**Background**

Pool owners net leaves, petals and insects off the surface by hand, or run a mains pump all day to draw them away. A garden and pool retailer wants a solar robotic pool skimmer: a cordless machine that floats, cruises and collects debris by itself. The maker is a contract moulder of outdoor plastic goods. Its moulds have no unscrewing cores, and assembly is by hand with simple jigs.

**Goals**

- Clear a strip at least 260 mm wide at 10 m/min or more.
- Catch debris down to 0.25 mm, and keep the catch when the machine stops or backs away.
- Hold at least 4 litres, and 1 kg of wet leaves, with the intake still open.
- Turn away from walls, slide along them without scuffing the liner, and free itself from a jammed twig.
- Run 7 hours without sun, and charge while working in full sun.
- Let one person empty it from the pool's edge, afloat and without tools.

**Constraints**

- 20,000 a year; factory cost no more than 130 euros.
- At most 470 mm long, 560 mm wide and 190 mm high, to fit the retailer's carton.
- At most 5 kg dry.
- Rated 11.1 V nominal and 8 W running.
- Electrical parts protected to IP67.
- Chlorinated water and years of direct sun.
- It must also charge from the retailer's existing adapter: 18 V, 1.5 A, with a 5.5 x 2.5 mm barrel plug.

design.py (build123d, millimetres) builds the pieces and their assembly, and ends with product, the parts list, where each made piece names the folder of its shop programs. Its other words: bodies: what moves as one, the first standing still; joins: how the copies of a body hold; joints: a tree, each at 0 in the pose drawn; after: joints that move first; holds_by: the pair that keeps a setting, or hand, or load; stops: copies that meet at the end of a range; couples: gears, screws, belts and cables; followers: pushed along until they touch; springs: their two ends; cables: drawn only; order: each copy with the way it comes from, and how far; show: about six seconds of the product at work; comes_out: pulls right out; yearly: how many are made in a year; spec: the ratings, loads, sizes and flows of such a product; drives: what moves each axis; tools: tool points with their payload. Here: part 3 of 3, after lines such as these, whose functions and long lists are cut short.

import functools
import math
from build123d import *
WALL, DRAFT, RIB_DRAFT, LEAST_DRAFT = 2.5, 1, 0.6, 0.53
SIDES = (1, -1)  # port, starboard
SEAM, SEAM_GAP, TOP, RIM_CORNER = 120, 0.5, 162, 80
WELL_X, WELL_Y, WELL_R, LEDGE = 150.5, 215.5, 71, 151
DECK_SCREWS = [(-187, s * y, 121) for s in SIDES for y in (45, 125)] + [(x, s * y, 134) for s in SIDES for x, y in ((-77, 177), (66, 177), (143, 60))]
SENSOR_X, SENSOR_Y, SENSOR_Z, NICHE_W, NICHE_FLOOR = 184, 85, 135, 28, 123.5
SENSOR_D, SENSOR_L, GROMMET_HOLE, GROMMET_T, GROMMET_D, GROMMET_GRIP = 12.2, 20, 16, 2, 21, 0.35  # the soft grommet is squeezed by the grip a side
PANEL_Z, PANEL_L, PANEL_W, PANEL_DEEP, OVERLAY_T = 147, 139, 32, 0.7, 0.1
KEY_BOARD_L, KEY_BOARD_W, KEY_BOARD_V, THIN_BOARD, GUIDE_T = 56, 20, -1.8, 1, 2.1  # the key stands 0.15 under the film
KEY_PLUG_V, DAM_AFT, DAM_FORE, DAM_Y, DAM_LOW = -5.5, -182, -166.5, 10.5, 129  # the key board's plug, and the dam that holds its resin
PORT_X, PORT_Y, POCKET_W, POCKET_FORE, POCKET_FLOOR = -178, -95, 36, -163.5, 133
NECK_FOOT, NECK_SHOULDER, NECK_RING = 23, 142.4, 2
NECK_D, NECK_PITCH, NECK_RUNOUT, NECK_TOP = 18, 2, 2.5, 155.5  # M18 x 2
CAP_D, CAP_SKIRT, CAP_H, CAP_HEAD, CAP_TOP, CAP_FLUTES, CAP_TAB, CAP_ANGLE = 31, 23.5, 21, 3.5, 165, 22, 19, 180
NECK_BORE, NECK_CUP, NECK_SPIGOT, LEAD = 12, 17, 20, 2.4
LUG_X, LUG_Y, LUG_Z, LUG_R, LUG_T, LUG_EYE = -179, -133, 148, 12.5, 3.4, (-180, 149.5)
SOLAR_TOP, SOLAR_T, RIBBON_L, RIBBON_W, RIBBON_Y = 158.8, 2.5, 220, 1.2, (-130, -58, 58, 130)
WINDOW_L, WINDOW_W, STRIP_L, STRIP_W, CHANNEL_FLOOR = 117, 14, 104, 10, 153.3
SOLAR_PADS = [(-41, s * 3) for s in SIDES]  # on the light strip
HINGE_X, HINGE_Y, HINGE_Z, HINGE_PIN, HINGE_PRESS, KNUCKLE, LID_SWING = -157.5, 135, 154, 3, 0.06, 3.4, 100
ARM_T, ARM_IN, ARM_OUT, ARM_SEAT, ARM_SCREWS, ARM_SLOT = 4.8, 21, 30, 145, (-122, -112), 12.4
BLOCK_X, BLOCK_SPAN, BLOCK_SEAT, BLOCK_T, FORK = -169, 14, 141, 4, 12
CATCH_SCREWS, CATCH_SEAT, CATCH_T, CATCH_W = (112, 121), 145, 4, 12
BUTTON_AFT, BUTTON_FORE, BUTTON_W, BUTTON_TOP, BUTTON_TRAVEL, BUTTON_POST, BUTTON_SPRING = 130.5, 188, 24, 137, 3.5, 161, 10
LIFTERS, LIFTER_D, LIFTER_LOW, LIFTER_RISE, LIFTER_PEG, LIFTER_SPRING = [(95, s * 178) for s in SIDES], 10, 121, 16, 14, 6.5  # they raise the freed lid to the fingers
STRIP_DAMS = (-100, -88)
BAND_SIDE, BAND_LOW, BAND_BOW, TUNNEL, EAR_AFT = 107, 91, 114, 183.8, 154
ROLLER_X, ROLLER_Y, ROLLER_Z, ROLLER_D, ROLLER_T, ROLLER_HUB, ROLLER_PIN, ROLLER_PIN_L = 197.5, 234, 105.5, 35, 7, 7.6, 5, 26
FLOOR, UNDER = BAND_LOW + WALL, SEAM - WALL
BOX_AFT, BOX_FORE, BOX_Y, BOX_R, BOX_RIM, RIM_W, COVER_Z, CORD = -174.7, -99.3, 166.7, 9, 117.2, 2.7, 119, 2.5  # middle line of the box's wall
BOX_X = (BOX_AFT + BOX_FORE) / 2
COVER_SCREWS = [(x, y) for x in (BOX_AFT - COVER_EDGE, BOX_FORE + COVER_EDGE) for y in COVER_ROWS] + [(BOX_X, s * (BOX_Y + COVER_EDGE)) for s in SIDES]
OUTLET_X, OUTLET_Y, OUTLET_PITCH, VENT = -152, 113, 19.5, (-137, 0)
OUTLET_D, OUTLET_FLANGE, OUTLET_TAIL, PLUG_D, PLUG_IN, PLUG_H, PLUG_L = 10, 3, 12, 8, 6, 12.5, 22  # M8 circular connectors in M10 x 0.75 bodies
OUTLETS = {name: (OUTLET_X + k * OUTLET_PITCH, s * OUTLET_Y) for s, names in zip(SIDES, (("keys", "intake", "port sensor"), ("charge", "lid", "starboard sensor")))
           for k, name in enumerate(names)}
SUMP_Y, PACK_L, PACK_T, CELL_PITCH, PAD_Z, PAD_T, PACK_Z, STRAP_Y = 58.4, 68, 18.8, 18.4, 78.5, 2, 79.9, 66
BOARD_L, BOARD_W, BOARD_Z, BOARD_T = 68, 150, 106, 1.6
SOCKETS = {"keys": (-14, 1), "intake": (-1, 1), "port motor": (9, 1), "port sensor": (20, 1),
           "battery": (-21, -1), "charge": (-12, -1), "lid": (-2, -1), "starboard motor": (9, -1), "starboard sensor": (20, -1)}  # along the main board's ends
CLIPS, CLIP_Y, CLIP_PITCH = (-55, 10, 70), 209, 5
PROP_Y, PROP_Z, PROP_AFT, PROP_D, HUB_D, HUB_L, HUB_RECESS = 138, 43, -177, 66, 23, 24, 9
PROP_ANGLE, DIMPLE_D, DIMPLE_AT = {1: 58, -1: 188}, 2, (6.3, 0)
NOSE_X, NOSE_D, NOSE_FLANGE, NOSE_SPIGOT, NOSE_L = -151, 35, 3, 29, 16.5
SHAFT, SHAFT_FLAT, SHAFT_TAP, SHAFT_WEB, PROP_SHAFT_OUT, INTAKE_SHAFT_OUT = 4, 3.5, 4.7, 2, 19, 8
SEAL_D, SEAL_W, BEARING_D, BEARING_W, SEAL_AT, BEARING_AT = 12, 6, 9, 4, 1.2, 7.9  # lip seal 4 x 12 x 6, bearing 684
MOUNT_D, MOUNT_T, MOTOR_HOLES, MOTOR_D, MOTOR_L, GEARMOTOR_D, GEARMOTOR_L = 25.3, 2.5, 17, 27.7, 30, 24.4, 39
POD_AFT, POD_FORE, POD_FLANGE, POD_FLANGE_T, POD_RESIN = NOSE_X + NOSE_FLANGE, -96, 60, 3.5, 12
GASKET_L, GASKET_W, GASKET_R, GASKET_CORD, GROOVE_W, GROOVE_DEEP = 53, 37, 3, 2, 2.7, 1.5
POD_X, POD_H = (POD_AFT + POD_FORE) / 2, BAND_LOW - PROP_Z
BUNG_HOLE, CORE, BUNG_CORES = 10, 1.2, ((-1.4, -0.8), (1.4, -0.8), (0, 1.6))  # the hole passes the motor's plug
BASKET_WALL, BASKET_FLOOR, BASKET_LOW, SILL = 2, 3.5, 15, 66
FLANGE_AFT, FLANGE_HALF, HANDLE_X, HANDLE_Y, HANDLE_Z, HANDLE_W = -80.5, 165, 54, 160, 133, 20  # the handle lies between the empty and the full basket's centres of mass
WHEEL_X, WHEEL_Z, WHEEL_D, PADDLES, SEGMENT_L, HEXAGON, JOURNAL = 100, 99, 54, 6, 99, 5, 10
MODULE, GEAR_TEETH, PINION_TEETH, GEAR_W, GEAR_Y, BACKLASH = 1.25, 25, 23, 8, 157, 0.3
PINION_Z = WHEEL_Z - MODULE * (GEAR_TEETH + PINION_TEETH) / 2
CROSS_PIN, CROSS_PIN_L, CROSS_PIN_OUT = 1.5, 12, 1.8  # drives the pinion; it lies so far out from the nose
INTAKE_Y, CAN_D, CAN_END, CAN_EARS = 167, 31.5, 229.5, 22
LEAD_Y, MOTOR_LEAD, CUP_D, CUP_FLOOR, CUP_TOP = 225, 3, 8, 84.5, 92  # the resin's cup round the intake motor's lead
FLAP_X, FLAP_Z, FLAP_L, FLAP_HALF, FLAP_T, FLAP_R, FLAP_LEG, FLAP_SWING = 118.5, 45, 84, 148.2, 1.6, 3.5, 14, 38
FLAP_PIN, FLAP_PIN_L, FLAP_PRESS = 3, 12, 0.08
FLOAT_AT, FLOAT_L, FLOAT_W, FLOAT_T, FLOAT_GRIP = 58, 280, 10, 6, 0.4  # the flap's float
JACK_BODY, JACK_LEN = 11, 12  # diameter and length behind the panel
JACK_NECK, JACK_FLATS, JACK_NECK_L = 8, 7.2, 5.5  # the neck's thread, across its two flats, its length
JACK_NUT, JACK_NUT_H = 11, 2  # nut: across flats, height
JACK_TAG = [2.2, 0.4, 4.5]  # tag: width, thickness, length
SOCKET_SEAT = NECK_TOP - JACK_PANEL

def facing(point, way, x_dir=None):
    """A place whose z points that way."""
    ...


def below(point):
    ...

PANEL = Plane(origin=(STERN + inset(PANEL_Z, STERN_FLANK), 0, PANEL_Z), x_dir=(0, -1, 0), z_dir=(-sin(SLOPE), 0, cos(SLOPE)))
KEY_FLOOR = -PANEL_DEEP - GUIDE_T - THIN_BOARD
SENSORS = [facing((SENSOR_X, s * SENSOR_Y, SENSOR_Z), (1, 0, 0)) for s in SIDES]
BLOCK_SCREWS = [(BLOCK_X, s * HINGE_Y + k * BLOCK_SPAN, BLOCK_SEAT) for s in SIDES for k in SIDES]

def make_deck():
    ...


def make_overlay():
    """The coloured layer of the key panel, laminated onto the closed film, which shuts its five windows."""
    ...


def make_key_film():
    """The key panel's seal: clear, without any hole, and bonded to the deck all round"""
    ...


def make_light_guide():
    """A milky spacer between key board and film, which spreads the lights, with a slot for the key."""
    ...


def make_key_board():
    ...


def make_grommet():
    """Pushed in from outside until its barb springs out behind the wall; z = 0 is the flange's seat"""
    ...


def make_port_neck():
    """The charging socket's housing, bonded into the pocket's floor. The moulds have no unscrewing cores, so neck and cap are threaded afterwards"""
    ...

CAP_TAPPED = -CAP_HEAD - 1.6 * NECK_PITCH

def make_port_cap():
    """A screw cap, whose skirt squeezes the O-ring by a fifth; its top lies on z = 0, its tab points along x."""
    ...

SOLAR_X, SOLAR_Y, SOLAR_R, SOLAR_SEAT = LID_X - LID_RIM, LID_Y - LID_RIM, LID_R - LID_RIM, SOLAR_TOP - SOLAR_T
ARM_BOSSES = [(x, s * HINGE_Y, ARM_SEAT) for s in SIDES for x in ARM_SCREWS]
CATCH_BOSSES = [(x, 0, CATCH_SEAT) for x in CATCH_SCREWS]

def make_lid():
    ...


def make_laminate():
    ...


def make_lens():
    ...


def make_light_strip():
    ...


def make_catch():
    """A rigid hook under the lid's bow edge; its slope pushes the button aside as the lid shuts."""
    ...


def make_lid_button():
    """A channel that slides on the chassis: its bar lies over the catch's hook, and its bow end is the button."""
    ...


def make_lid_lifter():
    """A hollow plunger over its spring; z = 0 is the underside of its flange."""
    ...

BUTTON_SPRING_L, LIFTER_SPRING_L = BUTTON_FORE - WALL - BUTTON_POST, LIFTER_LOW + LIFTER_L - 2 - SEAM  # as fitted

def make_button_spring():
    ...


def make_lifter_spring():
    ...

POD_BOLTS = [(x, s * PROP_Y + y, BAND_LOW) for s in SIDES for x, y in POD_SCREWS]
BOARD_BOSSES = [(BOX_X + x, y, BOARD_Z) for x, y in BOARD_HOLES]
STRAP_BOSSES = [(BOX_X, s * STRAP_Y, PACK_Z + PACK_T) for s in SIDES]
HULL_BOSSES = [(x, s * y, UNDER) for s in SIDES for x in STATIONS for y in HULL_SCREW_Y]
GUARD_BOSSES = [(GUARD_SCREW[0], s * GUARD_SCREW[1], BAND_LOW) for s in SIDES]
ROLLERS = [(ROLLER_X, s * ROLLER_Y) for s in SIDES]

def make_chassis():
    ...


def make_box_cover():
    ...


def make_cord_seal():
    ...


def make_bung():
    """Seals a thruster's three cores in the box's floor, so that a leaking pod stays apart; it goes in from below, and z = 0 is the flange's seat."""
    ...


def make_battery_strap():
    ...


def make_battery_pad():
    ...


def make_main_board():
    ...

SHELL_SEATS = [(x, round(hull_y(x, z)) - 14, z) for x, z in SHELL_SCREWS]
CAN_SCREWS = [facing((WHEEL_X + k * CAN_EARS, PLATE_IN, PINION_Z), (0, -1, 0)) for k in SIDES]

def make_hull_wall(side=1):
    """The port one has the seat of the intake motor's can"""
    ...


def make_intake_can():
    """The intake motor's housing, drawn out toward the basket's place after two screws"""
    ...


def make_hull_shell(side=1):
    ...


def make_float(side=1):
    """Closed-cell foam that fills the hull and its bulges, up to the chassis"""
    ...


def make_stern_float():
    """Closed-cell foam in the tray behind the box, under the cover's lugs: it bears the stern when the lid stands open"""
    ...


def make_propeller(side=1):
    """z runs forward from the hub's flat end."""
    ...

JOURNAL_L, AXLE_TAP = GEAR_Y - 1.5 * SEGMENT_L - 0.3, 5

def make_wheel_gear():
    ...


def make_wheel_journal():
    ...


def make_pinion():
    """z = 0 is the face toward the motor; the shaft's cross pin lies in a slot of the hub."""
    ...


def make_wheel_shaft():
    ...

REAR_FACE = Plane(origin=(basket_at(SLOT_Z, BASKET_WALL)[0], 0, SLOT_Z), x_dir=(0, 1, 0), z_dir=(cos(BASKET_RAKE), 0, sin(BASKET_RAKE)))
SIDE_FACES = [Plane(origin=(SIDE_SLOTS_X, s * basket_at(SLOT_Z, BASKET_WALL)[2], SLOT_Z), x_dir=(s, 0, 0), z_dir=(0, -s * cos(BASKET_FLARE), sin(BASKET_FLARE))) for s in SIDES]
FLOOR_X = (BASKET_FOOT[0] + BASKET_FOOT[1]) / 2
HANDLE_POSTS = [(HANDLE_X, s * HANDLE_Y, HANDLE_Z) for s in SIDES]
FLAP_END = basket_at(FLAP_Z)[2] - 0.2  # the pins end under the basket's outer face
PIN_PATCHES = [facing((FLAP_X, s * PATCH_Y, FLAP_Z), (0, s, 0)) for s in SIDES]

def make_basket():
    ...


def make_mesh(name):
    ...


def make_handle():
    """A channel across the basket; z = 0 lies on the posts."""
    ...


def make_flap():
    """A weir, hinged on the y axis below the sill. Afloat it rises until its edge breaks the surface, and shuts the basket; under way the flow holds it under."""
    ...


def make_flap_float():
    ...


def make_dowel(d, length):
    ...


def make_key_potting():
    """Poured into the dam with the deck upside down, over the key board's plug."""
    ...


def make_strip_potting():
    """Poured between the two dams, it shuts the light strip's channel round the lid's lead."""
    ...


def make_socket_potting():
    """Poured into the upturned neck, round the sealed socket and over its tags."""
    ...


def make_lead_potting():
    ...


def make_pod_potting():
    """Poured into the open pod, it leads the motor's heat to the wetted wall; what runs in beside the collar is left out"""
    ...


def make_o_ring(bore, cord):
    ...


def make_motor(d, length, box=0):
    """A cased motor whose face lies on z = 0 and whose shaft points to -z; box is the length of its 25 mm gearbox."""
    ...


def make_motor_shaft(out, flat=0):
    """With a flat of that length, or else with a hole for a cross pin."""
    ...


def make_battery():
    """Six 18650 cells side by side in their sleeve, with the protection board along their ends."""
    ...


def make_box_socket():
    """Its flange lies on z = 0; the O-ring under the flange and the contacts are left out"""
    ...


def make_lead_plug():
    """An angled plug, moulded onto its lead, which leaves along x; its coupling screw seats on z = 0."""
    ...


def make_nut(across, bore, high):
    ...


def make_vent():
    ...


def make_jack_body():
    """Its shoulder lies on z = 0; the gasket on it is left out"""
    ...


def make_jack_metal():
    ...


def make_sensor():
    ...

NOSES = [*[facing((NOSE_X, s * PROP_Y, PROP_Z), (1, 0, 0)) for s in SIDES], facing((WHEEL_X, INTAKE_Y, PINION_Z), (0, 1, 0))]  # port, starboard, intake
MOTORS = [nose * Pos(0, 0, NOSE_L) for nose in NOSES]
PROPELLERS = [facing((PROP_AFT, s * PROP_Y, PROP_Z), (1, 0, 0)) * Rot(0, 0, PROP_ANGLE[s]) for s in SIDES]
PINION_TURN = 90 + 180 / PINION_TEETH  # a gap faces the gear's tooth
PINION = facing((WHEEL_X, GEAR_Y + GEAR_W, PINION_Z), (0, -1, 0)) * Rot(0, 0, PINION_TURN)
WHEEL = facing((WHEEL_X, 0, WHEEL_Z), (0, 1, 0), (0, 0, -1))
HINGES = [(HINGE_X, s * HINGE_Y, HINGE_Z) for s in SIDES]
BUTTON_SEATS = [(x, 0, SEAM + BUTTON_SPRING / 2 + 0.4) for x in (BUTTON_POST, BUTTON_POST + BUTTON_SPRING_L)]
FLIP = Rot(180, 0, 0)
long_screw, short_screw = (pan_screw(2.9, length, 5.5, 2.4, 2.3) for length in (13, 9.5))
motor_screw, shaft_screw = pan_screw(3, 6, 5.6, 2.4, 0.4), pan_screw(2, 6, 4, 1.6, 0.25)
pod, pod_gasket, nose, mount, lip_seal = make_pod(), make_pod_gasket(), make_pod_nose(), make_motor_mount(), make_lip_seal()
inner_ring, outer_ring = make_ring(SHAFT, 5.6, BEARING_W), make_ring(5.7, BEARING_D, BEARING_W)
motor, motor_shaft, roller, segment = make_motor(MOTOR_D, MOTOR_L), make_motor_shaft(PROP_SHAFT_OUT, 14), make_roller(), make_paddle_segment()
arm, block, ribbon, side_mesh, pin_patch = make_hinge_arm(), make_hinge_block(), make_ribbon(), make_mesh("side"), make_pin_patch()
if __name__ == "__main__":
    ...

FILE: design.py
    roller_pin, hinge_pin, flap_pin = make_dowel(ROLLER_PIN, ROLLER_PIN_L), make_dowel(HINGE_PIN, FORK), make_dowel(FLAP_PIN, FLAP_PIN_L)

    bung, pod_potting, lifter, lifter_spring = make_bung(), make_pod_potting(), make_lid_lifter(), make_lifter_spring()
    box_socket, box_nut, plug, grommet, sensor = make_box_socket(), make_nut(12, OUTLET_D, 2.8), make_lead_plug(), make_grommet(), make_sensor()
    assembly = Compound(children=[
        Pos(0, 0, 0) * make_chassis(),  # Chassis-1
        Pos(0, 0, 0) * make_deck(),  # Deck-1
        Pos(0, 0, 0) * make_hull_wall(1),  # Port hull wall-1
        Pos(0, 0, 0) * make_hull_wall(-1),  # Starboard hull wall-1
        Pos(0, 0, 0) * make_hull_shell(1),  # Port hull shell-1
        Pos(0, 0, 0) * make_hull_shell(-1),  # Starboard hull shell-1
        Pos(0, 0, 0) * make_float(1),  # Port float-1
        Pos(0, 0, 0) * make_float(-1),  # Starboard float-1
        Pos(0, 0, 0) * make_stern_float(),  # Stern float-1
        Pos(0, 0, 0) * make_intake_can(),  # Intake can-1
        *[Pos(x, y, ROLLER_Z) * roller for x, y in ROLLERS],  # Roller
        *[Pos(x, y, BAND_LOW) * roller_pin for x, y in ROLLERS],  # Roller pin
        *[Pos(0, s * PROP_Y, PROP_Z) * pod for s in SIDES],  # Pod
        *[Pos(POD_X, s * PROP_Y, BAND_LOW - GROOVE_DEEP / 2) * pod_gasket for s in SIDES],  # Pod gasket
        *[Pos(0, s * PROP_Y, PROP_Z) * pod_potting for s in SIDES],  # Pod potting
        *[place * nose for place in NOSES],  # Pod nose
        *[place * Pos(0, 0, SEAL_AT) * lip_seal for place in NOSES],  # Lip seal
        *[place * Pos(0, 0, BEARING_AT) * outer_ring for place in NOSES],  # Bearing outer ring
        *[place * Pos(0, 0, BEARING_AT) * inner_ring for place in NOSES],  # Bearing inner ring
        *[place * mount for place in MOTORS],  # Motor mount
        *[place * Pos(s * MOTOR_HOLES / 2, 0, -MOUNT_T) * FLIP * motor_screw for place in MOTORS for s in SIDES],  # Motor screw
        *[place * motor for place in MOTORS[:2]],  # Thruster motor
        *[place * Rot(0, 0, PROP_ANGLE[s]) * motor_shaft for place, s in zip(MOTORS, SIDES)],  # Thruster shaft
        MOTORS[2] * make_motor(GEARMOTOR_D, GEARMOTOR_L, 21),  # Intake gearmotor-1
        MOTORS[2] * Rot(0, 0, -PINION_TURN) * make_motor_shaft(INTAKE_SHAFT_OUT),  # Intake shaft-1
        NOSES[2] * Rot(0, 0, -PINION_TURN) * facing((-CROSS_PIN_L / 2, 0, -CROSS_PIN_OUT), (1, 0, 0)) * make_dowel(CROSS_PIN, CROSS_PIN_L),  # Cross pin-1
        PROPELLERS[0] * make_propeller(1),  # Port propeller-1
        PROPELLERS[1] * make_propeller(-1),  # Starboard propeller-1
        PINION * make_pinion(),  # Pinion-1
        *[place * Pos(0, 0, -PROP_SHAFT_OUT - SHAFT_WEB) * FLIP * shaft_screw for place in NOSES[:2]],  # Shaft screw
        NOSES[2] * Pos(0, 0, -INTAKE_SHAFT_OUT - SHAFT_WEB) * FLIP * shaft_screw,  # Shaft screw-3
        *[Pos(POD_X, s * PROP_Y, BAND_LOW) * Rot(0, 0, 90 + 90 * s) * FLIP * bung for s in SIDES],  # Lead bung
        Pos(0, 0, 0) * make_lead_potting(),  # Lead potting-1
        Pos(0, 0, 0) * make_key_potting(),  # Key potting-1
        Pos(PORT_X, PORT_Y, 0) * make_socket_potting(),  # Socket potting-1
        Pos(sum(STRIP_DAMS) / 2, 0, CHANNEL_FLOOR) * make_strip_potting(),  # Strip potting-1
        Pos(BOX_X, 0, PAD_Z) * make_battery_pad(),  # Battery pad-1
        Pos(BOX_X, 0, PACK_Z) * make_battery(),  # Battery pack-1
        Pos(BOX_X, 0, PACK_Z + PACK_T) * make_battery_strap(),  # Battery strap-1
        Pos(BOX_X, 0, BOARD_Z) * make_main_board(),  # Main board-1
        Pos(BOX_X, 0, (BOX_RIM + COVER_Z) / 2) * make_cord_seal(),  # Cord seal-1
        Pos(0, 0, 0) * make_box_cover(),  # Box cover-1
        *[Pos(x, y, COVER_Z + WALL) * Rot(0, 0, 30) * box_socket for x, y in OUTLETS.values()],  # Box socket
        *[Pos(x, y, COVER_Z) * Rot(0, 0, 30) * box_nut for x, y in OUTLETS.values()],  # Box socket nut
        *[Pos(x, y, COVER_Z + WALL + OUTLET_FLANGE) * Rot(0, 0, -math.copysign(90, y)) * plug for x, y in OUTLETS.values()],  # Lead plug
        Pos(*VENT, COVER_Z + WALL) * make_vent(),  # Vent-1
        PANEL.location * Pos(0, KEY_BOARD_V, KEY_FLOOR) * make_key_board(),  # Key board-1
        PANEL.location * Pos(0, 0, KEY_FLOOR + THIN_BOARD) * make_light_guide(),  # Light guide-1
        PANEL.location * Pos(0, 0, -PANEL_DEEP) * make_key_film(),  # Key film-1
        PANEL.location * Pos(0, 0, OVERLAY_T - PANEL_DEEP) * make_overlay(),  # Key overlay-1
        Pos(PORT_X, PORT_Y, 0) * make_port_neck(),  # Port neck-1
        Pos(PORT_X, PORT_Y, SOCKET_SEAT) * make_jack_body(),  # Charging socket-1
        Pos(PORT_X, PORT_Y, SOCKET_SEAT) * make_jack_metal(),  # Socket contacts-1
        Pos(PORT_X, PORT_Y, NECK_TOP + JACK_NUT_H) * make_nut(JACK_NUT, JACK_NECK, JACK_NUT_H),  # Socket nut-1
        Pos(PORT_X, PORT_Y, (NECK_SHOULDER + CAP_TOP - CAP_H) / 2) * make_o_ring(NECK_D, NECK_RING),  # Cap ring-1
        Pos(PORT_X, PORT_Y, CAP_TOP) * Rot(0, 0, CAP_ANGLE) * make_port_cap(),  # Port cap-1
        *[place * grommet for place in SENSORS],  # Sensor grommet
        *[place * sensor for place in SENSORS],  # Distance sensor
        *[Pos(*at) * block for at in HINGES],  # Hinge block
        *[Pos(*at) * arm for at in HINGES],  # Hinge arm
        *[facing(at, (0, 1, 0)) * Pos(0, 0, -FORK / 2) * hinge_pin for at in HINGES],  # Hinge pin
        Pos(0, 0, 0) * make_lid(),  # Lid-1
        Pos(0, 0, SOLAR_SEAT) * make_laminate(),  # Solar laminate-1
        *[Pos(0, y, SOLAR_TOP) * ribbon for y in RIBBON_Y],  # Bus ribbon
        Pos(0, 0, CHANNEL_FLOOR) * make_light_strip(),  # Light strip-1
        Pos(0, 0, SOLAR_TOP) * make_lens(),  # Light lens-1
        Pos(0, 0, 0) * make_catch(),  # Lid catch-1
        *[below((x, y, z - CATCH_T)) * long_screw for x, y, z in CATCH_BOSSES],  # Catch screw
        Pos(0, 0, 0) * make_lid_button(),  # Lid button-1
        facing(BUTTON_SEATS[0], (1, 0, 0)) * make_button_spring(),  # Button spring-1
        *[Pos(x, y, LIFTER_LOW) * lifter for x, y in LIFTERS],  # Lid lifter
        *[Pos(x, y, SEAM) * lifter_spring for x, y in LIFTERS],  # Lifter spring
        Pos(0, 0, 0) * make_basket(),  # Basket-1
        Pos(FLOOR_X, 0, BASKET_LOW + BASKET_FLOOR) * make_mesh("floor"),  # Floor mesh-1
        REAR_FACE.location * make_mesh("rear"),  # Rear mesh-1
        *[face.location * side_mesh for face in SIDE_FACES],  # Side mesh
        *[place * pin_patch for place in PIN_PATCHES],  # Pin patch
        Pos(HANDLE_X, 0, HANDLE_Z) * make_handle(),  # Basket handle-1
        Pos(FLAP_X, 0, FLAP_Z) * make_flap(),  # Flap-1
        Pos(FLAP_X - FLOAT_AT, 0, FLAP_Z - FLAP_T / 2 - FLOAT_T) * make_flap_float(),  # Flap float-1
        *[facing((FLAP_X, s * (FLAP_END - FLAP_PIN_L), FLAP_Z), (0, s, 0)) * flap_pin for s in SIDES],  # Flap pin
        WHEEL * make_wheel_shaft(),  # Wheel shaft-1
        *[WHEEL * Pos(0, 0, k * SEGMENT_L) * segment for k in (-1, 0, 1)],  # Paddle segment
        WHEEL * Pos(0, 0, GEAR_Y) * make_wheel_gear(),  # Wheel gear-1
        WHEEL * Pos(0, 0, -GEAR_Y) * FLIP * make_wheel_journal(),  # Wheel journal-1
        *[WHEEL * turn * Pos(0, 0, GEAR_Y + WALL) * motor_screw for turn in (Rot(), FLIP)],  # Axle screw
        *[place * Pos(0, 0, WALL) * short_screw for place in CAN_SCREWS],  # Can screw
        *[below((x, y, z - WALL)) * long_screw for x, y, z in DECK_SCREWS],  # Deck screw
        *[Pos(x, y, SEAM) * long_screw for x, y, z in HULL_BOSSES],  # Hull screw
        *[below((x, y, z - 2.7)) * short_screw for x, y, z in GUARD_BOSSES],  # Guard screw
        *[facing((x, s * (y - 2.2), z), (0, -s, 0)) * short_screw for s in SIDES for x, y, z in SHELL_SEATS],  # Shell screw
        *[below((x, y, z - POD_FLANGE_T)) * long_screw for x, y, z in POD_BOLTS],  # Pod screw
        *[Pos(x, y, z + WALL) * short_screw for x, y, z in STRAP_BOSSES],  # Strap screw
        *[Pos(x, y, z + BOARD_T) * short_screw for x, y, z in BOARD_BOSSES],  # Board screw
        *[Pos(x, y, COVER_Z + WALL) * short_screw for x, y in COVER_SCREWS],  # Cover screw
        *[below((x, y, z - BLOCK_T)) * long_screw for x, y, z in BLOCK_SCREWS],  # Block screw
        *[below((x, y, z - ARM_T)) * long_screw for x, y, z in ARM_BOSSES],  # Arm screw
        *[Pos(x, y, z + WALL) * short_screw for x, y, z in HANDLE_POSTS],  # Handle screw
    ])


# ---------------------------------------------------------------- product

def copies(name, *numbers):
    return [f"{name}-{n}" for n in numbers]


def first(name, count):
    return copies(name, *range(1, count + 1))


def made(folder, material, finish, **more):
    return {"folder": folder, "material": material, "finish": finish, **more}


def knurled_pin(d, length, grams):
    """Its straight knurl, 0.25 over the diameter, bites into the plastic; it is drawn as a plain pin"""
    return {"bought": f"dowel pin {d} x {length}, one end knurled", "material": "stainless steel 316", "finish": "stainless steel", "grams": grams}


def thread(male, d, pitch, start, end):
    return {"male": male, "d": d, "pitch": pitch, "from": list(start), "to": list(end)}


def shaft_thread(out):
    return [thread(False, 2, 0.4, (0, 0, -NOSE_L - out), (0, 0, SHAFT_TAP - NOSE_L - out))]


def put(names, way=None, travel=None, **more):
    return {"put": [names] if isinstance(names, str) else names, **({"from": list(way), "travel": travel} if way else {}), **more}


def group(name, steps, way=None, travel=None, **more):
    return [{"group": name, "steps": steps}, put("@" + name, way, travel, **more)]


def cartridge(n, case, shaft, out):
    """Motor, mount and nose are built aside, and bonded into their housing; out points to the water.
    The bearing is pressed into the bare mount by its outer ring, and then slides onto the shaft: no force passes the motor's own bearings."""
    back = [-v for v in out]
    mount = group(f"mount {n}", [put(f"Motor mount-{n}"), put([f"Bearing outer ring-{n}", f"Bearing inner ring-{n}"], out, 15)], out, 45)
    return group(f"cartridge {n}", [
        put(f"Pod nose-{n}"), put(f"Lip seal-{n}", back, 20),
        *group(f"motor {n}", [put([case, shaft]), *mount, put(copies("Motor screw", 2 * n - 1, 2 * n), out, 45)], back, 50)], out, 80)


def thruster(n):
    """A sealed unit, changed as a whole; it goes in ahead of the guard, and then aft into its place."""
    steps = [put(f"Pod-{n}"), *cartridge(n, f"Thruster motor-{n}", f"Thruster shaft-{n}", AFT), put(f"Pod potting-{n}", in_place="poured"), put(f"Pod gasket-{n}", UPPER, 10)]
    return group(f"thruster {n}", steps, path=[[0, 0, -3], [20, 0, 0], [0, 0, -100]])


def hull(name, n, side, inside=()):
    """Built on the bench, with what lies inside it in plain view; then offered up from below and screwed down through the chassis."""
    steps = [put(f"{name} hull wall-1"), *inside, put(f"{name} float-1", (0, side, 0), 90), put(f"{name} hull shell-1", (0, side, 0), 80),
             put(copies("Shell screw", *range(6 * n - 5, 6 * n + 1)), (0, -side, 0), 70)]
    return [*group(f"{name} hull", steps, LOWER, 130), put(copies("Hull screw", *range(4 * n - 3, 4 * n + 1)), UPPER, 30), put(f"Guard screw-{n}", LOWER, 110)]


def cores(d, shifts, *points):
    """Single cores that run side by side."""
    colours = ("red rubber", "black rubber", "yellow rubber")
    return [lead(d, *[(Vector(place) + shift, way) for place, way in points], finish=colour) for shift, colour in zip(shifts, colours)]


def lead(d, *points, body="frame", finish="black rubber"):
    """Points are (place, way), or (place, way, body)."""
    return {"d": d, "finish": finish, "through": [[p[2] if len(p) > 2 else body, [round(v, 2) for v in p[0]], list(p[1])] for p in points]}


UPPER, LOWER, AFT, FORE, PORT, STARBOARD = (0, 0, 1), (0, 0, -1), (-1, 0, 0), (1, 0, 0), (0, 1, 0), (0, -1, 0)
OFF_PANEL, ALONG_PIN = ([round(v, 4) for v in way] for way in (PANEL.z_dir, Plane(PINION).x_dir))
BLACK, SATIN = "#0c0c10 plastic", "#24242a plastic"
THRUSTER = "cased brushless motor 28 x 30, 12 V 7 W, 50 mN m/A, 5.5 ohm, 30 mN m, sensorless, two ball bearings, 4 mm stainless D shaft"
GEARMOTOR = "brushless spur gear motor 25 mm, 12 V 3 W, 85 rpm, 0.15 N m, sensorless, ball bearings, 4 mm stainless shaft with cross hole"
LAMINATE = "solar panel 18 V 14 W, ETFE laminate on adhesive foam, 377 x 247 x 2.5"
RESIN = {"bought": "two-part polyurethane potting resin", "material": "polyurethane", "finish": "black plastic"}
OUTLET = "circular connector M8, panel, front mount, with pigtail, 30 V 3 A, IP68"
SOCKET = "sealed DC barrel socket 5.5 x 2.5, panel, rear mount, M8 x 0.75, 24 V 5 A, IP68"
MOTOR_THREADS = [thread(False, 3, 0.5, (s * MOTOR_HOLES / 2, 0, 0), (s * MOTOR_HOLES / 2, 0, 4)) for s in SIDES]

SOCKET_Z, PLUG_Z, CLIP_Z = BOARD_Z + BOARD_T + 2.4, COVER_Z + WALL + OUTLET_FLANGE + PLUG_H, SEAM + 1.7


def socket(name, deep=0):
    x, side = SOCKETS[name]
    return BOX_X + x, side * (BOARD_W / 2 - deep), SOCKET_Z


def pigtail(name):
    """From the main board to the contacts of its socket in the cover, and on through those of the plug to its lead."""
    (x, y), side, tail = OUTLETS[name], SOCKETS[name][1], COVER_Z + WALL - OUTLET_TAIL
    return lead(LEAD, (socket(name), (0, side, 0)), ((x, y - 8 * side, tail - 7), (0, side, 0)), ((x, y, tail), UPPER),
                ((x, y, PLUG_Z - 6), UPPER), ((x, y - 6 * side, PLUG_Z), (0, -side, 0)), from_plug(name))


def from_plug(name):
    (x, y), side = OUTLETS[name], SOCKETS[name][1]
    return (x, y - side * PLUG_L, PLUG_Z), (0, -side, 0)


def in_clips(y):
    return [((x, y, CLIP_Z), FORE) for x in (CLIPS[0] - 4, CLIPS[-1] + 4)]


def motor_lead(name, s):
    y, inward = s * PROP_Y, (0, -s, 0)
    return cores(CORE, [(-s * u, s * v, 0) for u, v in BUNG_CORES],
                 ((NOSE_X + NOSE_L + MOTOR_L - 8, y, PROP_Z + MOTOR_D / 2), UPPER), ((POD_X, y, BAND_LOW - 5), UPPER), ((POD_X, y, FLOOR + 3), UPPER),
                 ((POD_X, y - s * 9, FLOOR + 12), inward), ((POD_X - 1, s * (OUTLET_Y - 9), FLOOR + 12), inward), (socket(name), inward))


def sensor_lead(name, s):
    (x, y, z), outward, inward, lane = from_plug(name)[0], (0, s, 0), (0, -s, 0), s * (CLIP_Y - CLIP_PITCH / 2)
    return lead(LEAD, from_plug(name), ((x + 9, y - s * 9, z), FORE), ((x + 18, y, z), outward), ((x + 18, s * 172, z - 2), outward),
                *in_clips(lane), ((122, lane, CLIP_Z), FORE), ((150, s * 165, SENSOR_Z - 6), inward),
                ((150, s * (SENSOR_Y + 20), SENSOR_Z), inward), ((SENSOR_X + 4 - SENSOR_L, s * SENSOR_Y, SENSOR_Z), FORE))


# Supply
#   Solar laminate, 18 V 0.8 A: to the light strip's pads, through the lid's lead and a Schottky diode to the charger (CN3722), which the pack's thermistor stops by itself.
#   Mains adapter, 18 V 1.5 A: through the charging socket, its lead and a silicon diode with a bleeder to the charger; the controller stops the motors while it is plugged in.
#   Battery, 11.1 V 5.2 Ah, with its own protection board and thermistor: through its lead, a 3 A plug and a 4 A fuse to the charger and the power switch.
#   Motor rail, 0.6 A running and 2.9 A at most: behind the power switch (LTC2954 and a P-channel transistor) and a 20 milliohm shunt. Switched off, the pack gives under 0.1 mA.
#   Without sun it lasts 9 hours at full speed, and 30 at half speed with rests.
#   Logic rail, 3.3 V 0.1 A: a step-down converter (AP63203) on the motor rail feeds controller, lights and sensors.
# Loads
#   Each thruster: a sensorless DRV10975 and three cores through the pod. Cruising at 410 rpm it takes 15 mN m for the propeller and 5 for the seal, 0.4 A in the winding,
#   and gives 0.4 N, which make 12 m/min; the rated 30 mN m give 530 rpm and 0.67 N, and the peak, at 1.25 A, about 800 rpm and 1.4 N.
#   Intake gearmotor (0.17 A, held to 0.33 A in a jam): a third DRV10975 and a lead of three cores.
#   Distance sensors: four cores each to the controller. Key and five lights: eight cores. Light strip: a transistor and two cores of the lid's lead.
#   There are no brakes or encoders. The controller reads each driver's speed pulses and the rail's current (INA180); it reverses a jammed drive three times, and then stops all.
#   The key switches the rail on, and off again through the controller; held for four seconds it cuts the rail by itself.
#   Each lead outside the box ends in a sealed plug, with other poles than its neighbours'; the plugs on the board are left out
cables = [
    *motor_lead("port motor", 1), *motor_lead("starboard motor", -1), *[pigtail(name) for name in OUTLETS], sensor_lead("port sensor", 1), sensor_lead("starboard sensor", -1),
    *cores(1.5, ((-1.4, 0, 0.9), (0, 0, 0), (1.4, 0, -0.9)), ((BOX_X - 12, -SUMP_Y + 6.4, FLOOR + 2.6), STARBOARD), ((BOX_X - 12, -83, FLOOR + 2.6), STARBOARD),
           ((BOX_X - 16.5, -91.3, FLOOR + 9.5), (-0.54, 0, 0.84)), ((socket("battery")[0], -83, SOCKET_Z), PORT), (socket("battery", 4), PORT)),
    lead(MOTOR_LEAD, from_plug("intake"), ((-111, 70, PLUG_Z), FORE), ((-90, 91, PLUG_Z), PORT), ((-90, 180, PLUG_Z + 2), PORT), *in_clips(CLIP_Y + CLIP_PITCH / 2),
         ((WHEEL_X - 8, LEAD_Y - 6, SEAM + 8), (0.8, 0.6, 0)), ((WHEEL_X, LEAD_Y, SEAM - 4), LOWER), ((WHEEL_X, LEAD_Y, CUP_FLOOR), LOWER), ((WHEEL_X, LEAD_Y, PINION_Z + 4), LOWER)),
    # The three leads to the deck's stern lie in loops: the lid opens, and the deck lifts far enough for a hand to reach the plugs.
    lead(LEAD, from_plug("keys"), ((-152, 20, PLUG_Z + 4), STARBOARD), ((-149, -10, PLUG_Z), STARBOARD), ((-152, -19, 129), (-0.5, 0, -0.87)), ((-153, -9, 124), (0.1, 1, 0)), ((-161, 0, 125), (-0.96, 0, 0.28)),
         *[(PANEL.from_local_coords((0, KEY_PLUG_V, KEY_FLOOR - deep)), OFF_PANEL) for deep in (15, 7)]),
    lead(LEAD, from_plug("charge"), ((-150, -55, PLUG_Z), PORT), ((-146, -46, 130), LOWER), ((-143, -55, 125), STARBOARD), ((-142.3, -80, 133), STARBOARD), ((-142.3, -88, 131.2), STARBOARD),
         ((-150, -96, 126), AFT), ((PORT_X + 8, PORT_Y, 124), AFT), ((PORT_X, PORT_Y, POCKET_FLOOR - 1.5), UPPER), ((PORT_X, PORT_Y, SOCKET_SEAT - JACK_LEN - JACK_TAG[2]), UPPER)),
    lead(LEAD, from_plug("lid"), ((-106, -45, 132), PORT), ((-106, 48, 132), PORT), ((-117, 59, 132), AFT), ((-128, 48, 132), STARBOARD),
         ((-129, 26, 132), STARBOARD), ((-139, 9, 129), (-0.45, -0.85, 0.1)), ((-137, 0, 138), (0.65, 0, 0.76)), ((-122, 0, 147), (0.88, 0, 0.47), "lid"),
         *[((x, 0, (CHANNEL_FLOOR + SOLAR_SEAT) / 2), FORE, "lid") for x in (-102, -STRIP_L / 2)]),
    *[lead(1, ((-64, 1.9 * y, SOLAR_SEAT - 0.5), FORE), ((x - 7, 1.9 * y, SOLAR_SEAT - 1), FORE), ((x, y, CHANNEL_FLOOR + THIN_BOARD + 0.5), (0.7, -y / 4.2, 0)), body="lid", finish=colour)
      for (x, y), colour in zip(SOLAR_PADS, ("red rubber", "black rubber"))],
    lead(0.8, ((-193, -120, 135), PORT), ((-194, -92, 137), PORT), ((-196, -84, 145), UPPER), ((PORT_X - CAP_TAB, PORT_Y, CAP_TOP - CAP_HEAD), UPPER), ((PORT_X - CAP_TAB, PORT_Y, CAP_TOP), UPPER),
         ((-197, -107, 170), STARBOARD), ((-197, -119, 163), LOWER), ((-194, -98, 142), (0.1, 0.7, -0.7)), ((-193, -104, 137), STARBOARD), ((-182, -120, 149), (0.2, -0.95, 0.2)),
         ((LUG_EYE[0], LUG_Y, LUG_EYE[1]), STARBOARD), ((-187, -140, 142), (-0.6, 0, -0.8)), ((-194, -132, 134), PORT), ((-193, -120, 135), PORT), finish="black nylon"),  # the cap's tether
]

product = {
    "name": "Solar robotic pool skimmer",
    "yearly": 20000,
    "pieces": {
        "Chassis": made("chassis", "ASA", SATIN),
        "Deck": made("deck", "ASA", BLACK),
        "Port hull wall": made("port_hull_wall", "ASA", SATIN),
        "Starboard hull wall": made("starboard_hull_wall", "ASA", SATIN),
        "Port hull shell": made("port_hull_shell", "ASA", SATIN),
        "Starboard hull shell": made("starboard_hull_shell", "ASA", SATIN),
        "Port float": made("port_float", "foam", "dark grey foam"),
        "Starboard float": made("starboard_float", "foam", "dark grey foam"),
        "Stern float": made("stern_float", "foam", "dark grey foam"),  # all three floats are closed-cell expanded polypropylene
        "Intake can": made("intake_can", "ASA", SATIN),
        "Roller": made("roller", "acetal (POM)", BLACK),
        "Roller pin": knurled_pin(ROLLER_PIN, ROLLER_PIN_L, 4),
        "Pod": made("pod", "ASA", SATIN),
        "Pod gasket": made("pod_gasket", "silicone", "orange rubber"),
        "Pod potting": {"bought": "heat-conducting two-part potting resin, 1 W/m K", "material": "polyurethane", "finish": "black plastic", "grams": 14},
        "Pod nose": made("pod_nose", "ASA", SATIN),
        "Lip seal": {"bought": "rotary shaft seal 4 x 12 x 6, type AS, FKM", "material": "rubber FKM", "finish": "brown rubber", "grams": 1.2},
        "Bearing outer ring": {"bought": "BEARING 684", "finish": "stainless steel"},
        "Bearing inner ring": {"bought": "BEARING 684", "finish": "stainless steel"},
        "Motor mount": made("motor_mount", "ASA", SATIN),
        "Thruster motor": {"bought": THRUSTER, "material": "steel", "finish": "zinc steel", "grams": 68, "threads": MOTOR_THREADS},
        "Thruster shaft": {"bought": THRUSTER, "material": "stainless steel 316", "finish": "stainless steel", "grams": 4.3, "threads": shaft_thread(PROP_SHAFT_OUT)},
        "Intake gearmotor": {"bought": GEARMOTOR, "material": "steel", "finish": "zinc steel", "grams": 70, "threads": MOTOR_THREADS},
        "Intake shaft": {"bought": GEARMOTOR, "material": "stainless steel 316", "finish": "stainless steel", "grams": 3.1, "threads": shaft_thread(INTAKE_SHAFT_OUT)},
        "Cross pin": {"bought": f"ISO2338 {CROSS_PIN}x{CROSS_PIN_L}", "material": "stainless steel 316", "finish": "stainless steel"},
        "Port propeller": made("port_propeller", "PP-GF30", SATIN),
        "Starboard propeller": made("starboard_propeller", "PP-GF30", SATIN),
        "Pinion": made("pinion", "acetal (POM)", SATIN),
        "Lead bung": made("lead_bung", "rubber EPDM", "black rubber"),
        **{name + " potting": dict(RESIN) for name in ("Lead", "Key", "Socket", "Strip")},
        "Battery pad": made("battery_pad", "foam", "dark grey foam"),
        "Battery pack": {"bought": "lithium-ion battery pack 3S2P 18650, 11.1 V 5.2 Ah, with protection board and thermistor", "finish": "blue plastic", "grams": 290},
        "Battery strap": made("battery_strap", "ABS", "grey plastic"),
        "Main board": made("main_board", "FR4", "green"),
        "Cord seal": made("cord_seal", "silicone", "orange rubber"),
        "Box cover": made("box_cover", "ABS", "grey plastic"),
        "Box socket": {"bought": OUTLET, "material": "PA6-GF30", "finish": "black plastic", "grams": 3,
                       "threads": [thread(True, OUTLET_D, 0.75, (0, 0, 0), (0, 0, -8)), thread(False, PLUG_D, 1, (0, 0, OUTLET_FLANGE), (0, 0, OUTLET_FLANGE - PLUG_IN - 0.8))]},
        "Box socket nut": {"bought": "locknut M10 x 0.75, nylon", "material": "PA6", "finish": "black plastic", "grams": 0.2, "threads": [thread(False, OUTLET_D, 0.75, (0, 0, 0), (0, 0, -2.8))]},
        "Lead plug": {"bought": "circular cable plug M8, angled, moulded on its lead, 30 V 3 A, IP68", "material": "TPU", "finish": "black plastic", "grams": 4,
                      "threads": [thread(True, PLUG_D, 1, (0, 0, 0), (0, 0, -PLUG_IN))]},
        "Vent": {"bought": "self-adhesive ePTFE pressure vent, 12 mm, IP68", "finish": "white plastic", "grams": 0.1},
        "Key board": made("key_board", "FR4", "green"),
        "Light guide": made("light_guide", "PC", "white plastic"),
        "Key overlay": made("key_overlay", "PET", "#2a3a48 plastic", flexible=True),
        "Key film": made("key_film", "PET", "clear", flexible=True),
        "Port neck": made("port_neck", "ASA", BLACK, threads=[thread(True, NECK_D, NECK_PITCH, (0, 0, NECK_TOP), (0, 0, NECK_SHOULDER + NECK_RUNOUT))]),
        "Charging socket": {"bought": SOCKET, "material": "pa6, glass-filled", "finish": "black plastic", "grams": 2, "threads": [thread(True, JACK_NECK, 0.75, (0, 0, 0), (0, 0, JACK_NECK_L))]},
        "Socket contacts": {"bought": SOCKET, "material": "brass, nickel-plated", "finish": "nickel", "grams": 0.5},
        "Socket nut": {"bought": SOCKET, "material": "brass, nickel-plated", "finish": "nickel", "grams": 0.9, "threads": [thread(False, JACK_NECK, 0.75, (0, 0, 0), (0, 0, -JACK_NUT_H))]},

        "Cap ring": {"bought": f"ORING {NECK_D}x{NECK_RING}", "material": "rubber EPDM", "finish": "black rubber"},
        "Port cap": made("port_cap", "ASA", BLACK, threads=[thread(False, NECK_D, NECK_PITCH, (0, 0, -CAP_H), (0, 0, CAP_TAPPED))]),
        "Sensor grommet": made("sensor_grommet", "rubber EPDM", "black rubber"),
        "Distance sensor": {"bought": "sealed ultrasonic distance sensor 12 mm, 3.3 V 0.03 W, IP67", "finish": "black plastic", "grams": 5},
        "Hinge block": made("hinge_block", "PA6-GF30", SATIN),
        "Hinge arm": made("hinge_arm", "PA6-GF30", SATIN),
        "Hinge pin": knurled_pin(HINGE_PIN, FORK, 0.65),
        "Lid": made("lid", "ASA", BLACK),
        "Solar laminate": {"bought": LAMINATE, "material": "glass-epoxy and silicon", "finish": "#3a3a42 plastic", "grams": 400},
        "Bus ribbon": {"bought": LAMINATE, "material": "copper", "finish": "tin", "grams": 0.5},  # part of the laminate, and under its film; drawn on it
        "Light strip": made("light_strip", "FR4", "white"),
        "Light lens": made("light_lens", "PC", "clear"),
        "Lid catch": made("lid_catch", "PA6-GF30", SATIN),
        "Lid button": made("lid_button", "acetal (POM)", SATIN),
        "Button spring": made("button_spring", "stainless steel 316", "stainless steel"),
        "Lid lifter": made("lid_lifter", "acetal (POM)", SATIN),
        "Lifter spring": made("lifter_spring", "stainless steel 316", "stainless steel"),
        "Basket": made("basket", "PP", SATIN),
        "Floor mesh": made("floor_mesh", "fabric", "white fabric"),  # all meshes and patches are woven polypropylene with 0.2 mm openings, which welds to the basket
        "Rear mesh": made("rear_mesh", "fabric", "white fabric"),
        "Side mesh": made("side_mesh", "fabric", "white fabric"),
        "Pin patch": made("pin_patch", "fabric", "white fabric"),
        "Basket handle": made("basket_handle", "PP", "grey plastic"),
        "Flap": made("flap", "PP", SATIN),
        "Flap float": made("flap_float", "foam", "dark grey foam"),  # closed-cell polyethylene
        "Flap pin": knurled_pin(FLAP_PIN, FLAP_PIN_L, 0.65),
        "Wheel shaft": made("wheel_shaft", "stainless steel 316", "stainless steel",
                            threads=[thread(False, 3, 0.5, (0, 0, s * GEAR_Y), (0, 0, s * (GEAR_Y - AXLE_TAP))) for s in SIDES]),
        "Paddle segment": made("paddle_segment", "PP", "grey plastic"),
        "Wheel gear": made("wheel_gear", "acetal (POM)", "white plastic"),
        "Wheel journal": made("wheel_journal", "acetal (POM)", "white plastic"),
        **{name + " screw": {"bought": size, "material": "stainless steel 316", "finish": "stainless steel"} for size, names in {
            "TAPPING 2.9x13": ("Deck", "Hull", "Pod", "Block", "Arm", "Catch"), "TAPPING 2.9x9.5": ("Guard", "Shell", "Strap", "Board", "Cover", "Handle", "Can"),
            "ISO7045 M3x6 with nylon locking patch": ("Motor", "Axle"), "ISO7045 M2x6 with nylon locking patch": ("Shaft",)}.items() for name in names},
    },
    "bodies": {
        "frame": ["Chassis-1"],
        "port propeller": ["Port propeller-1", "Thruster shaft-1", "Bearing inner ring-1", "Shaft screw-1"],
        "starboard propeller": ["Starboard propeller-1", "Thruster shaft-2", "Bearing inner ring-2", "Shaft screw-2"],
        "pinion": ["Pinion-1", "Intake shaft-1", "Cross pin-1", "Bearing inner ring-3", "Shaft screw-3"],
        "port roller": ["Roller-1"],
        "starboard roller": ["Roller-2"],
        "lid": ["Lid-1", "Solar laminate-1", *first("Bus ribbon", 4), "Light strip-1", "Strip potting-1", "Light lens-1", "Lid catch-1",
                *first("Catch screw", 2), *first("Hinge arm", 2), *first("Arm screw", 4)],
        "basket": ["Basket-1", "Floor mesh-1", "Rear mesh-1", *first("Side mesh", 2), *first("Pin patch", 2), "Basket handle-1", *first("Handle screw", 2)],
        "wheel": ["Wheel shaft-1", *first("Paddle segment", 3), "Wheel gear-1", "Wheel journal-1", *first("Axle screw", 2)],
        "button": ["Lid button-1"],
        "port lifter": ["Lid lifter-1"],
        "starboard lifter": ["Lid lifter-2"],
        "flap": ["Flap-1", "Flap float-1", *first("Flap pin", 2)],
        "cap": ["Port cap-1"],
    },
    "joins": [
        *[[f"{a}-{n}", f"{b}-{n}", how] for n in (1, 2, 3) for a, b, how in (
            ("Motor mount", "Pod nose", "glue"), ("Lip seal", "Pod nose", "press"), ("Bearing outer ring", "Motor mount", "press"))],
        *[[f"Pod nose-{n}", housing, "glue"] for n, housing in enumerate(("Pod-1", "Pod-2", "Intake can-1"), 1)],
        # A film of epoxy in each bearing's bore keeps the ring from creeping on its shaft; the seal's track is wiped clean.
        *[[f"Bearing inner ring-{n}", shaft, "glue"] for n, shaft in enumerate(("Thruster shaft-1", "Thruster shaft-2", "Intake shaft-1"), 1)],
        *[[f"{a}-{n}", b.replace("#", str(n)), how] for n in (1, 2) for a, b, how in (
            ("Roller pin", "Chassis-1", "press"), ("Hinge pin", "Hinge block-#", "press"), ("Flap pin", "Flap-1", "press"),
            ("Pod potting", "Pod-#", "glue"), ("Lead bung", "Chassis-1", "press"), ("Sensor grommet", "Deck-1", "press"), ("Distance sensor", "Sensor grommet-#", "press"), ("Side mesh", "Basket-1", "weld"), ("Pin patch", "Basket-1", "weld"))],
        ["Lead potting-1", "Intake can-1", "glue"], ["Key potting-1", "Deck-1", "glue"], ["Socket potting-1", "Port neck-1", "glue"], ["Port neck-1", "Deck-1", "glue"], ["Strip potting-1", "Lid-1", "glue"],
        ["Floor mesh-1", "Basket-1", "weld"], ["Rear mesh-1", "Basket-1", "weld"],
        ["Solar laminate-1", "Lid-1", "glue"], ["Light strip-1", "Lid-1", "glue"], ["Light lens-1", "Solar laminate-1", "glue"],
        ["Key board-1", "Deck-1", "glue"], ["Light guide-1", "Key board-1", "glue"], ["Key film-1", "Deck-1", "glue"], ["Key film-1", "Light guide-1", "glue"],
        ["Key film-1", "Key overlay-1", "glue"], ["Cross pin-1", "Intake shaft-1", "press"], ["Flap float-1", "Flap-1", "press"],
        *[[ribbon, "Solar laminate-1", "glue"] for ribbon in first("Bus ribbon", 4)],
        ["Battery pad-1", "Chassis-1", "glue"], ["Vent-1", "Box cover-1", "glue"],
    ],
    "joints": [
        *[{"name": f"{name} propeller", "type": "hinge", "on": "frame", "moves": f"{name} propeller", "at": [NOSE_X, s * PROP_Y, PROP_Z], "axis": [-s, 0, 0]}  # positive drives ahead
          for name, s in zip(("port", "starboard"), SIDES)],
        *[{"name": f"{name} roller", "type": "hinge", "on": "frame", "moves": f"{name} roller", "at": [ROLLER_X, s * ROLLER_Y, ROLLER_Z], "axis": UPPER}
          for name, s in zip(("port", "starboard"), SIDES)],
        {"name": "lid", "type": "hinge", "on": "frame", "moves": "lid", "at": [HINGE_X, 0, HINGE_Z], "axis": STARBOARD, "range": [0, LID_SWING],
         "after": {"lid button": BUTTON_TRAVEL}, "holds_by": ["Lid catch-1", "Lid button-1"]},  # open, it leans past upright on its stops
        {"name": "lid button", "type": "slide", "on": "frame", "moves": "button", "at": BUTTON_SEATS[1], "axis": AFT, "range": [0, BUTTON_TRAVEL]},
        *[{"name": f"{name} lifter", "type": "slide", "on": "frame", "moves": f"{name} lifter", "at": [x, y, LEDGE], "axis": UPPER, "range": [SEAM - LIFTER_LOW, LIFTER_RISE]}
          for name, (x, y) in zip(("port", "starboard"), LIFTERS)],
        {"name": "basket", "type": "slide", "on": "frame", "moves": "basket", "at": [HANDLE_X, 0, SEAM], "axis": UPPER, "range": [0, 160],
         "comes_out": True, "after": {"lid button": BUTTON_TRAVEL, "lid": LID_SWING}, "holds_by": "hand"},  # the shut lid's four posts keep it down
        {"name": "intake wheel", "type": "hinge", "on": "basket", "moves": "wheel", "at": [WHEEL_X, 0, WHEEL_Z], "axis": PORT},
        {"name": "pinion", "type": "hinge", "on": "frame", "moves": "pinion", "at": [WHEEL_X, INTAKE_Y, PINION_Z], "axis": PORT},
        {"name": "flap", "type": "hinge", "on": "basket", "moves": "flap", "at": [FLAP_X, 0, FLAP_Z], "axis": PORT, "range": [0, FLAP_SWING], "holds_by": "load"},
        {"name": "port cap", "type": "screw", "on": "frame", "moves": "cap", "at": [PORT_X, PORT_Y, NECK_TOP], "axis": UPPER, "pitch": NECK_PITCH, "range": [0, 2160],
         "comes_out": True, "holds_by": ["Port cap-1", "Cap ring-1"]},
    ],
    "stops": [
        {"joint": "lid", "at": 0, "between": ["Lid-1", "Deck-1"]}, {"joint": "lid", "at": LID_SWING, "between": ["Hinge arm-1", "Deck-1"]},
        {"joint": "basket", "at": 0, "between": ["Basket-1", "Chassis-1"]}, {"joint": "port cap", "at": 0, "between": ["Port cap-1", "Cap ring-1"]},
        {"joint": "lid button", "at": 0, "between": ["Lid button-1", "Deck-1"]}, {"joint": "lid button", "at": BUTTON_TRAVEL, "between": ["Lid button-1", "Chassis-1"]},
        *[{"joint": f"{name} lifter", "at": at, "between": [f"Lid lifter-{n}", stop]} for n, name in ((1, "port"), (2, "starboard")) for at, stop in ((SEAM - LIFTER_LOW, "Chassis-1"), (LIFTER_RISE, "Deck-1"))],
        {"joint": "flap", "at": 0, "between": ["Flap-1", "Basket-1"]}, {"joint": "flap", "at": FLAP_SWING, "between": ["Flap-1", "Basket-1"]},
    ],
    "couples": [{"follows": "pinion", "drive": "intake wheel", "ratio": -GEAR_TEETH / PINION_TEETH, "between": ["Pinion-1", "Wheel gear-1"]}],
    "followers": [{"joint": f"{name} lifter", "between": [f"Lid lifter-{n}", "Lid-1"], "toward": 1} for n, name in ((1, "port"), (2, "starboard"))],
    "springs": [
        {"copy": "Button spring-1", "from": ["frame", BUTTON_SEATS[0]], "to": ["button", BUTTON_SEATS[1]]},
        *[{"copy": f"Lifter spring-{n}", "from": ["frame", [x, y, SEAM]], "to": [f"{name} lifter", [x, y, SEAM + LIFTER_SPRING_L]]} for n, name, (x, y) in zip((1, 2), ("port", "starboard"), LIFTERS)],
    ],
    "drives": [
        *[{"joint": f"{name} propeller", "by": [f"Thruster motor-{n}", f"Thruster shaft-{n}"], "rated": 0.03, "peak": 0.06, "speed": 4800} for n, name in ((1, "port"), (2, "starboard"))],
        {"joint": "intake wheel", "by": ["Intake gearmotor-1", "Intake shaft-1"], "rated": 0.15, "peak": 0.3, "speed": 470},
    ],
    "tools": [{"on": "Basket-1", "at": [FLOOR_X, 0, SILL], "payload_kg": 1}],
    "cables": cables,
    # The intake motor's plug goes up through the chassis ahead of its hull; the finished deck's leads are plugged in just before it is lowered
    "order": [
        put("Chassis-1"), put(first("Roller", 2), FORE, 50), put(first("Roller pin", 2), UPPER, 40),
        *hull("Port", 1, 1, [*group("intake drive", [
            put("Intake can-1"), *cartridge(3, "Intake gearmotor-1", "Intake shaft-1", STARBOARD), put("Lead potting-1", in_place="poured"),
            put("Cross pin-1", ALONG_PIN, 25), put("Pinion-1", STARBOARD, 20), put("Shaft screw-3", STARBOARD, 20)], STARBOARD, 90), put(first("Can screw", 2), STARBOARD, 40)]),
        *hull("Starboard", 2, -1),
        put(first("Lead bung", 2), LOWER, 40), *thruster(1), *thruster(2), put(first("Pod screw", 8), LOWER, 100),
        put(["Port propeller-1", "Starboard propeller-1"], AFT, 50), put(first("Shaft screw", 2), AFT, 30),
        put("Stern float-1", UPPER, 40),
        put("Battery pad-1", UPPER, 50), put("Battery pack-1", UPPER, 50), put("Battery strap-1", UPPER, 30), put(first("Strap screw", 2), UPPER, 40),
        put("Main board-1", UPPER, 30), put(first("Board screw", 4), UPPER, 30),
        *group("cover", [put("Box cover-1"), put("Cord seal-1", LOWER, 15), put(first("Box socket", 6), UPPER, 20), put(first("Box socket nut", 6), LOWER, 20), put("Vent-1", UPPER, 10)], UPPER, 30),
        put(first("Cover screw", 14), UPPER, 30), put(first("Lead plug", 6), UPPER, 20),
        put("Button spring-1", UPPER, 20), put("Lid button-1", UPPER, 30), put(first("Lifter spring", 2), UPPER, 40), put(first("Lid lifter", 2), UPPER, 45),
        *group("basket", [
            put("Basket-1"), put("Floor mesh-1", UPPER, 130), put("Rear mesh-1", UPPER, 110), put(first("Side mesh", 2), UPPER, 110),
            *group("flap", [put("Flap-1"), put("Flap float-1", LOWER, 15)], UPPER, 100), put("Flap pin-1", PORT, 30), put("Flap pin-2", STARBOARD, 30),
            put("Pin patch-1", PORT, 20), put("Pin patch-2", STARBOARD, 20),
            *[put(name, FORE, 70) for name in first("Paddle segment", 3)],
            *group("axle", [put("Wheel shaft-1"), put("Wheel gear-1", PORT, 25), put("Axle screw-1", PORT, 20)], PORT, 330),
            put("Wheel journal-1", STARBOARD, 25), put("Axle screw-2", STARBOARD, 20),
            put("Basket handle-1", UPPER, 20), put(first("Handle screw", 2), UPPER, 20)], UPPER, 130),
        *group("deck", [
            put("Deck-1"), put("Key board-1", UPPER, 30), put("Light guide-1", UPPER, 30), put("Key film-1", OFF_PANEL, 20), put("Key overlay-1", OFF_PANEL, 20),
            put("Key potting-1", in_place="poured"),
            *group("port", [put("Port neck-1"), put(["Charging socket-1", "Socket contacts-1"], LOWER, 45), put("Socket nut-1", UPPER, 20), put("Socket potting-1", in_place="poured")], UPPER, 40),
            put(first("Sensor grommet", 2), FORE, 30), put(first("Distance sensor", 2), FORE, 45),
            *[step for n in (1, 2) for step in group(f"hinge {n}", [put(f"Hinge block-{n}"), put(f"Hinge arm-{n}", FORE, 30), put(f"Hinge pin-{n}", PORT, 25)], LOWER, 45)],
            put(first("Block screw", 4), LOWER, 30),
            *group("lid", [
                put("Lid-1"), put("Light strip-1", UPPER, 15), put("Strip potting-1", in_place="poured"),
                put(["Solar laminate-1", *first("Bus ribbon", 4)], UPPER, 15), put("Light lens-1", UPPER, 15),
                put("Lid catch-1", LOWER, 15), put(first("Catch screw", 2), LOWER, 30)], UPPER, 40),
            put(first("Arm screw", 4), LOWER, 35)], UPPER, 50, aside={"Lid button-1": [-BUTTON_TRAVEL, 0, 0]}),  # the button is held in for the catch
        put(first("Deck screw", 10), LOWER, 130),
        put("Cap ring-1", UPPER, 25), put("Port cap-1", UPPER, 25),
    ],
    "show": [
        {"move": {"port propeller": 1800, "starboard propeller": 1800, "intake wheel": 360, "flap": 15}, "seconds": 1.6, "steady": True},
        {"move": {"port propeller": 2880, "starboard propeller": 720, "intake wheel": 540, "port roller": 360, "starboard roller": -360, "flap": FLAP_SWING}, "seconds": 1.2, "steady": True},
        {"move": {"lid button": BUTTON_TRAVEL}, "seconds": 0.3},
        {"move": {"lid": LID_SWING}, "seconds": 0.9},
        {"move": {"basket": 150, "flap": 0}, "seconds": 0.9},
        {"move": {"basket": 0}, "seconds": 0.7},
        {"move": {"lid": 0}, "seconds": 0.7},
        {"move": {"lid button": 0}, "seconds": 0.2},
        {"light": True, "seconds": 0.5},
    ],
    "spec": {"grams": 4500, "volts": 11.1, "watts": 8, "ip": 67},
}
